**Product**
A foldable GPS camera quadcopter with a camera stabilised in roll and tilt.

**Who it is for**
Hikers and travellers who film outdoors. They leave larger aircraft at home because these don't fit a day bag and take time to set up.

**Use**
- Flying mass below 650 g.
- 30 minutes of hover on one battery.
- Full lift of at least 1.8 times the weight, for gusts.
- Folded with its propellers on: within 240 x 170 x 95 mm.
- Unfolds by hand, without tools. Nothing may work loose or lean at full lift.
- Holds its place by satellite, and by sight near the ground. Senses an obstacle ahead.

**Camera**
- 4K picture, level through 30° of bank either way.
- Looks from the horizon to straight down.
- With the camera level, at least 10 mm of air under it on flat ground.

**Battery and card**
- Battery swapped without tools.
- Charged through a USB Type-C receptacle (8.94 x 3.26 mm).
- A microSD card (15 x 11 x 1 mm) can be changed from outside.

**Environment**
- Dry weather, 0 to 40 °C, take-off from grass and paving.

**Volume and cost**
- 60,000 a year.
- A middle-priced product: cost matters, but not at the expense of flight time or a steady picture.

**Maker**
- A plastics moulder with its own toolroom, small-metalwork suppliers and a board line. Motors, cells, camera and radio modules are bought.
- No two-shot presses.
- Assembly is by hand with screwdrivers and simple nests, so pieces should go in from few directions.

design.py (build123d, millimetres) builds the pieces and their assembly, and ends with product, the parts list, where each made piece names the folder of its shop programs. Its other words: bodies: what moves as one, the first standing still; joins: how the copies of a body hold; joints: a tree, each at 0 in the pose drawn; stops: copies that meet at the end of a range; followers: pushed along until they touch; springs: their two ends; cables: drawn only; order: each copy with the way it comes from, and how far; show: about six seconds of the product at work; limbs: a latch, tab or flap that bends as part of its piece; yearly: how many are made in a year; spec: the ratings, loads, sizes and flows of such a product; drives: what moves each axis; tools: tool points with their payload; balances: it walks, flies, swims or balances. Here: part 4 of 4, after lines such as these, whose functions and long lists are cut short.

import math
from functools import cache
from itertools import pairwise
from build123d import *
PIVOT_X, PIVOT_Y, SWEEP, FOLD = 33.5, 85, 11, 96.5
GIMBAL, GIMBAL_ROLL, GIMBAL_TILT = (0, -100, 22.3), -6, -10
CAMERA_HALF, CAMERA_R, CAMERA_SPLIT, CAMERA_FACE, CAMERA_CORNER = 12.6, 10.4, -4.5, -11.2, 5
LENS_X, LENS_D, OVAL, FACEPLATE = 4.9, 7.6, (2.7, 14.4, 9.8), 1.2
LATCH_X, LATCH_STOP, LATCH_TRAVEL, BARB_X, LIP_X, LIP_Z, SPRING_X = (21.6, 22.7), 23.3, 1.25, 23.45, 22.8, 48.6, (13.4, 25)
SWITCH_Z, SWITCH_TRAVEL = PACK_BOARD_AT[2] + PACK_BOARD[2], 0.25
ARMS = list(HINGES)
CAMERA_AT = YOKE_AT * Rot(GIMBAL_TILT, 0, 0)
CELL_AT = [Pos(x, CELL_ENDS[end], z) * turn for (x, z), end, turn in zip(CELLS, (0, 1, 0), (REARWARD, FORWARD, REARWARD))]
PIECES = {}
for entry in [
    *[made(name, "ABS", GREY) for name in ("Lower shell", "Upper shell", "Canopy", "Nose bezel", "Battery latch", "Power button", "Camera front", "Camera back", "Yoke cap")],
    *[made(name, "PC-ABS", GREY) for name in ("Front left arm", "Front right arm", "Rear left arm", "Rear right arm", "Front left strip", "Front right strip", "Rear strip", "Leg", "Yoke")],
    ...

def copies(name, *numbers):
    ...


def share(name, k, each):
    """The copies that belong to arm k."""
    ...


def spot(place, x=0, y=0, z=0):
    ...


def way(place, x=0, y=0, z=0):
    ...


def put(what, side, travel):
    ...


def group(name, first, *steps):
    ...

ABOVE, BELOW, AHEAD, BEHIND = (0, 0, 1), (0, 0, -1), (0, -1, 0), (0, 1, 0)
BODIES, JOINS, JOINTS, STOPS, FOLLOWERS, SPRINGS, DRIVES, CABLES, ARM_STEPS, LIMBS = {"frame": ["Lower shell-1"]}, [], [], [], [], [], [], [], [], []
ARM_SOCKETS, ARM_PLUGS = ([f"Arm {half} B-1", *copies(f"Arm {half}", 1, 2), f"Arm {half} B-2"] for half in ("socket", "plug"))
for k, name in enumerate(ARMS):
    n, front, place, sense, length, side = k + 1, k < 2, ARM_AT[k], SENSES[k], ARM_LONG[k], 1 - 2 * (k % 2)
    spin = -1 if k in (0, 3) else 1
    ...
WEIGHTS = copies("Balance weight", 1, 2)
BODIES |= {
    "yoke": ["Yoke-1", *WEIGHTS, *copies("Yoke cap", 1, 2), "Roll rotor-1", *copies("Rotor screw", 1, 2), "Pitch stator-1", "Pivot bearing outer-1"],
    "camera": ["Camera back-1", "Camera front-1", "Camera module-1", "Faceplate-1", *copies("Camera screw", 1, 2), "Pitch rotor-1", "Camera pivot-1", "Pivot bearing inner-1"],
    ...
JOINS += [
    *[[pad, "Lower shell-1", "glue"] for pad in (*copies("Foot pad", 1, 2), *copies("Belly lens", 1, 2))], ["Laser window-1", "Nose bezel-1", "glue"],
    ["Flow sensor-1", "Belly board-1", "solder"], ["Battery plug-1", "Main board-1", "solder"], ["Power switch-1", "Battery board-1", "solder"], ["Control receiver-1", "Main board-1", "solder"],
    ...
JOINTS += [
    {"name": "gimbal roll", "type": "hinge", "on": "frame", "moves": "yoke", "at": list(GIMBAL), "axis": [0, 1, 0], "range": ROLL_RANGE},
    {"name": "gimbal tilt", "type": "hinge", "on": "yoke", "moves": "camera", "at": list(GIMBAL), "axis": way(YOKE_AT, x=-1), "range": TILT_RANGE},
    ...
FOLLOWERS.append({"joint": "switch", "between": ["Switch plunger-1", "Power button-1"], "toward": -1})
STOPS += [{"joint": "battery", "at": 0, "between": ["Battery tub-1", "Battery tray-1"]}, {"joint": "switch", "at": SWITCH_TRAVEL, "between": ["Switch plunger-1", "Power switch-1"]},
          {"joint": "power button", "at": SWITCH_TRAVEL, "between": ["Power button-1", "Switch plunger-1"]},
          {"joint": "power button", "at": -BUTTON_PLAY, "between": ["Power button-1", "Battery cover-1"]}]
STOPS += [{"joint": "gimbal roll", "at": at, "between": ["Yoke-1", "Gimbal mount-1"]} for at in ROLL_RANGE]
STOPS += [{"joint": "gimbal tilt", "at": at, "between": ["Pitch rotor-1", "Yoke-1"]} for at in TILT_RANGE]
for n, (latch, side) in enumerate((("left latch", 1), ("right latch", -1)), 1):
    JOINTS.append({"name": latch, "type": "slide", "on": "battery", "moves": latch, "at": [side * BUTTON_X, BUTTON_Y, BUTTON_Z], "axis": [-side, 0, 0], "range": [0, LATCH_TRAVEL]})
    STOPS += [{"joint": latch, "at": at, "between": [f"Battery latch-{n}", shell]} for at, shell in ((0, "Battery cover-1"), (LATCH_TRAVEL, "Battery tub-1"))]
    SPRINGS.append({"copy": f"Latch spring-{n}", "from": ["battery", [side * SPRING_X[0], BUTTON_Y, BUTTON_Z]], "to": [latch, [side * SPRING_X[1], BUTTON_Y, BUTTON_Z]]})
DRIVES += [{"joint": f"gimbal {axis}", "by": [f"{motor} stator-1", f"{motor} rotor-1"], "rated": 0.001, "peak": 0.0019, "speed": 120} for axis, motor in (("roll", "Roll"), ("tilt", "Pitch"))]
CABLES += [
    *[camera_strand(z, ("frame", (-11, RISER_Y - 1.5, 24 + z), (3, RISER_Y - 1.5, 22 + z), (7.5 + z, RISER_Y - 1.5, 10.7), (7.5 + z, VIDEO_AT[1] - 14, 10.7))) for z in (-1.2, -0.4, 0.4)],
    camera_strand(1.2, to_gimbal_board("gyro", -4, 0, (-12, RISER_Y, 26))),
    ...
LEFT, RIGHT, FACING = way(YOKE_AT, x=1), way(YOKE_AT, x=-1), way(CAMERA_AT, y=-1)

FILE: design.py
AIRFRAME = [
    {"put": ["Lower shell-1"]}, put(copies("Foot pad", 1, 2), BELOW, 5), put(copies("Belly lens", 1, 2), ABOVE, 20),
    group("belly board", "Belly board-1", put("Flow sensor-1", BELOW, 8)), put("@belly board", ABOVE, 20), put(copies("Belly screw", 1, 2), ABOVE, 20),
    put("Heat spreader-1", ABOVE, 55), put("Thermal pad-1", ABOVE, 55), put("Video module-1", ABOVE, 55), put(copies("Video screw", 1, 2), ABOVE, 55),
    group("bay", "Gimbal bay-1", put(copies("Damper", 1, 2, 3, 4), BELOW, 8), put("Gimbal board-1", ABOVE, 8), put(copies("Gimbal board screw", 1, 2), ABOVE, 10)),
    put("@bay", ABOVE, 50), put(copies("Bay screw", 1, 2, 3, 4), ABOVE, 12),
    group("camera", "Camera back-1", put("Camera module-1", FACING, 12), put("Camera front-1", FACING, 12), put(copies("Camera screw", 1, 2), way(CAMERA_AT, y=1), 20), put("Faceplate-1", FACING, 5)),
    group("gimbal", "Gimbal mount-1", put(["Roll stator-1", "Roll rotor-1"], AHEAD, 25), put(copies("Stator screw", 1, 2), BEHIND, 12), put("Yoke-1", AHEAD, 25), put(copies("Rotor screw", 1, 2), AHEAD, 35),
          put("@camera", AHEAD, 30), put(["Pivot bearing outer-1", "Pivot bearing inner-1"], RIGHT, 10), put("Camera pivot-1", RIGHT, 15), put(["Pitch stator-1", "Pitch rotor-1"], LEFT, 14),
          *[put(weight, RIGHT, 8) for weight in WEIGHTS], put("Yoke cap-1", LEFT, 6), put("Yoke cap-2", RIGHT, 6)),
    {"put": ["@gimbal"], "path": [[0, 0, -1.6], [0, -1.9, 0], [0, 0, -5.4], [0, -8, 0], [0, 0, -45]]},
    *ARM_STEPS,
    # The camera's lead and the right aerial's are plugged to the video module while it lies open, and the left aerial's to the receiver before the tray covers it.
    group("main board", "Main board-1", put(["Battery plug-1", "Control receiver-1", *ARM_SOCKETS], ABOVE, 10), put("Barometer foam-1", ABOVE, 10)), put("@main board", ABOVE, 45),
    put("Battery tray-1", ABOVE, 45), put(copies("Tray screw", 1, 2, 3, 4), ABOVE, 60), put(ARM_PLUGS, ABOVE, 45),
    group("nose", "Nose bezel-1", put("Laser module-1", BEHIND, 14), put(copies("Laser screw", 1, 2), BEHIND, 12), put("Laser window-1", AHEAD, 5)), put("@nose", ABOVE, 20),
    group("canopy", "Canopy-1", put("Satellite module-1", BELOW, 14), put("Satellite shield-1", BELOW, 10), put(copies("Satellite screw", 1, 2), BELOW, 12)),
    group("top", "Upper shell-1", put(copies("Hinge insert", 1, 2, 3, 4), BELOW, 22), put("@canopy", ABOVE, 20), put(copies("Canopy screw", 1, 2, 3, 4), BELOW, 25)),
    put("@top", ABOVE, 70), put(copies("Tail screw", 1, 2), BELOW, 25),
    *[step for k in range(4) for step in (put(f"Hub-{k + 1}", ABOVE, 8), put([BODIES[f"{ARMS[k]} blade {m}"][0] for m in (1, 2)], ABOVE, 10), put(f"Hub cap-{k + 1}", ABOVE, 8), put(share("Blade screw", k, 2), ABOVE, 14))],
]
ORDER = [
    *[step for step in AIRFRAME if "group" in step], {"group": "airframe", "steps": [step for step in AIRFRAME if "put" in step]},
    # The cells, their strips and the board are joined in the open. The socket's four wires stand up through the board as the block is lowered, and are soldered from above.
    group("battery board", "Battery board-1", put(["Power switch-1", "Switch plunger-1"], ABOVE, 8), put("Cell pad-1", BELOW, 5)),
    *[group(f"cell {n}", f"Cell-{n}", put(f"Cell insulator-{n}", way(place, z=1), 5)) for n, place in enumerate(CELL_AT, 1)],
    group("cells", "Cell holder-1", *[put(f"@cell {n}", BEHIND, 8) for n in (1, 2, 3)], put("Cell holder-2", BEHIND, 8), put(["Cell link-1", "Fuse-1"], BEHIND, 5), put(["Cell link-2", "Cell tab-1"], AHEAD, 5),
          put("Cell thermistor-1", (0.866, 0, 0.5), 12), put("@battery board", ABOVE, 10), put(copies("Battery screw", 1, 2, 3, 4), ABOVE, 10)),
    group("battery cover", "Battery cover-1", put("Power button-1", BELOW, 35),
          *[step for n, side in ((1, 1), (2, -1)) for step in ({"put": [f"Battery latch-{n}"], "path": [[-side * 4.2, 0, 0], [0, 0, -20]]}, put(f"Latch spring-{n}", BELOW, 15))]),
    group("battery", "Battery tub-1", put("Battery socket-1", ABOVE, 42), put("@cells", ABOVE, 42), put("@battery cover", ABOVE, 35)),
    # The user presses the battery in from above, and the lips push both latches in on the way; here the airframe moves instead
    {"put": ["@battery"]}, put("@airframe", BELOW, 50) | {"aside": {"Battery latch-1": [-LATCH_TRAVEL, 0, 0], "Battery latch-2": [LATCH_TRAVEL, 0, 0]}},
]


PARKED = (80, 80, 280, 280)  # where a hand turns the rotors, so that the folded blades lie along the flanks


def spun(turns, more=(0, 0, 0, 0)):
    return {f"{name} rotor": 360 * turns + angle for name, angle in zip(ARMS, more)}


product = {
    "name": "Folding GPS camera quadcopter with a two-axis gimbal",
    "yearly": 60000,
    "pieces": PIECES, "bodies": BODIES, "joins": JOINS, "joints": JOINTS, "stops": STOPS, "followers": FOLLOWERS, "limbs": LIMBS, "springs": SPRINGS, "drives": DRIVES, "cables": CABLES, "order": ORDER,
    "tools": [{"on": "Camera front-1", "at": spot(CAMERA_AT, LENS_X, CAMERA_FACE), "payload_kg": 0}],
    "balances": True,
    "spec": {"grams": 585, "volts": 11.1, "watts": 72, "run_hours": 0.5},
    "show": [
        {"move": {"power button": SWITCH_TRAVEL}, "seconds": 0.2}, {"move": {"power button": 0}, "light": True, "seconds": 0.2},
        {"move": {**spun(3), "gimbal tilt": -80 + GIMBAL_TILT}, "seconds": 1.2, "steady": True},
        {"move": {**spun(6), "gimbal tilt": GIMBAL_TILT, "gimbal roll": 30}, "seconds": 1.1, "steady": True},
        {"move": {**spun(9), "gimbal roll": -22}, "seconds": 1.1, "steady": True},
        {"move": {**spun(9, PARKED), "gimbal roll": -GIMBAL_ROLL}, "seconds": 0.5},
        {"move": {f"{name} leg": 90 for name in ARMS[:2]} | {f"{name} blade {m}": angle for name in ARMS for m, angle in ((1, 85), (2, -85))}, "seconds": 0.6},
        *[{"move": {f"{name} arm": FOLD for name in pair}, "seconds": 0.7} for pair in (ARMS[2:], ARMS[:2])],
    ],
}
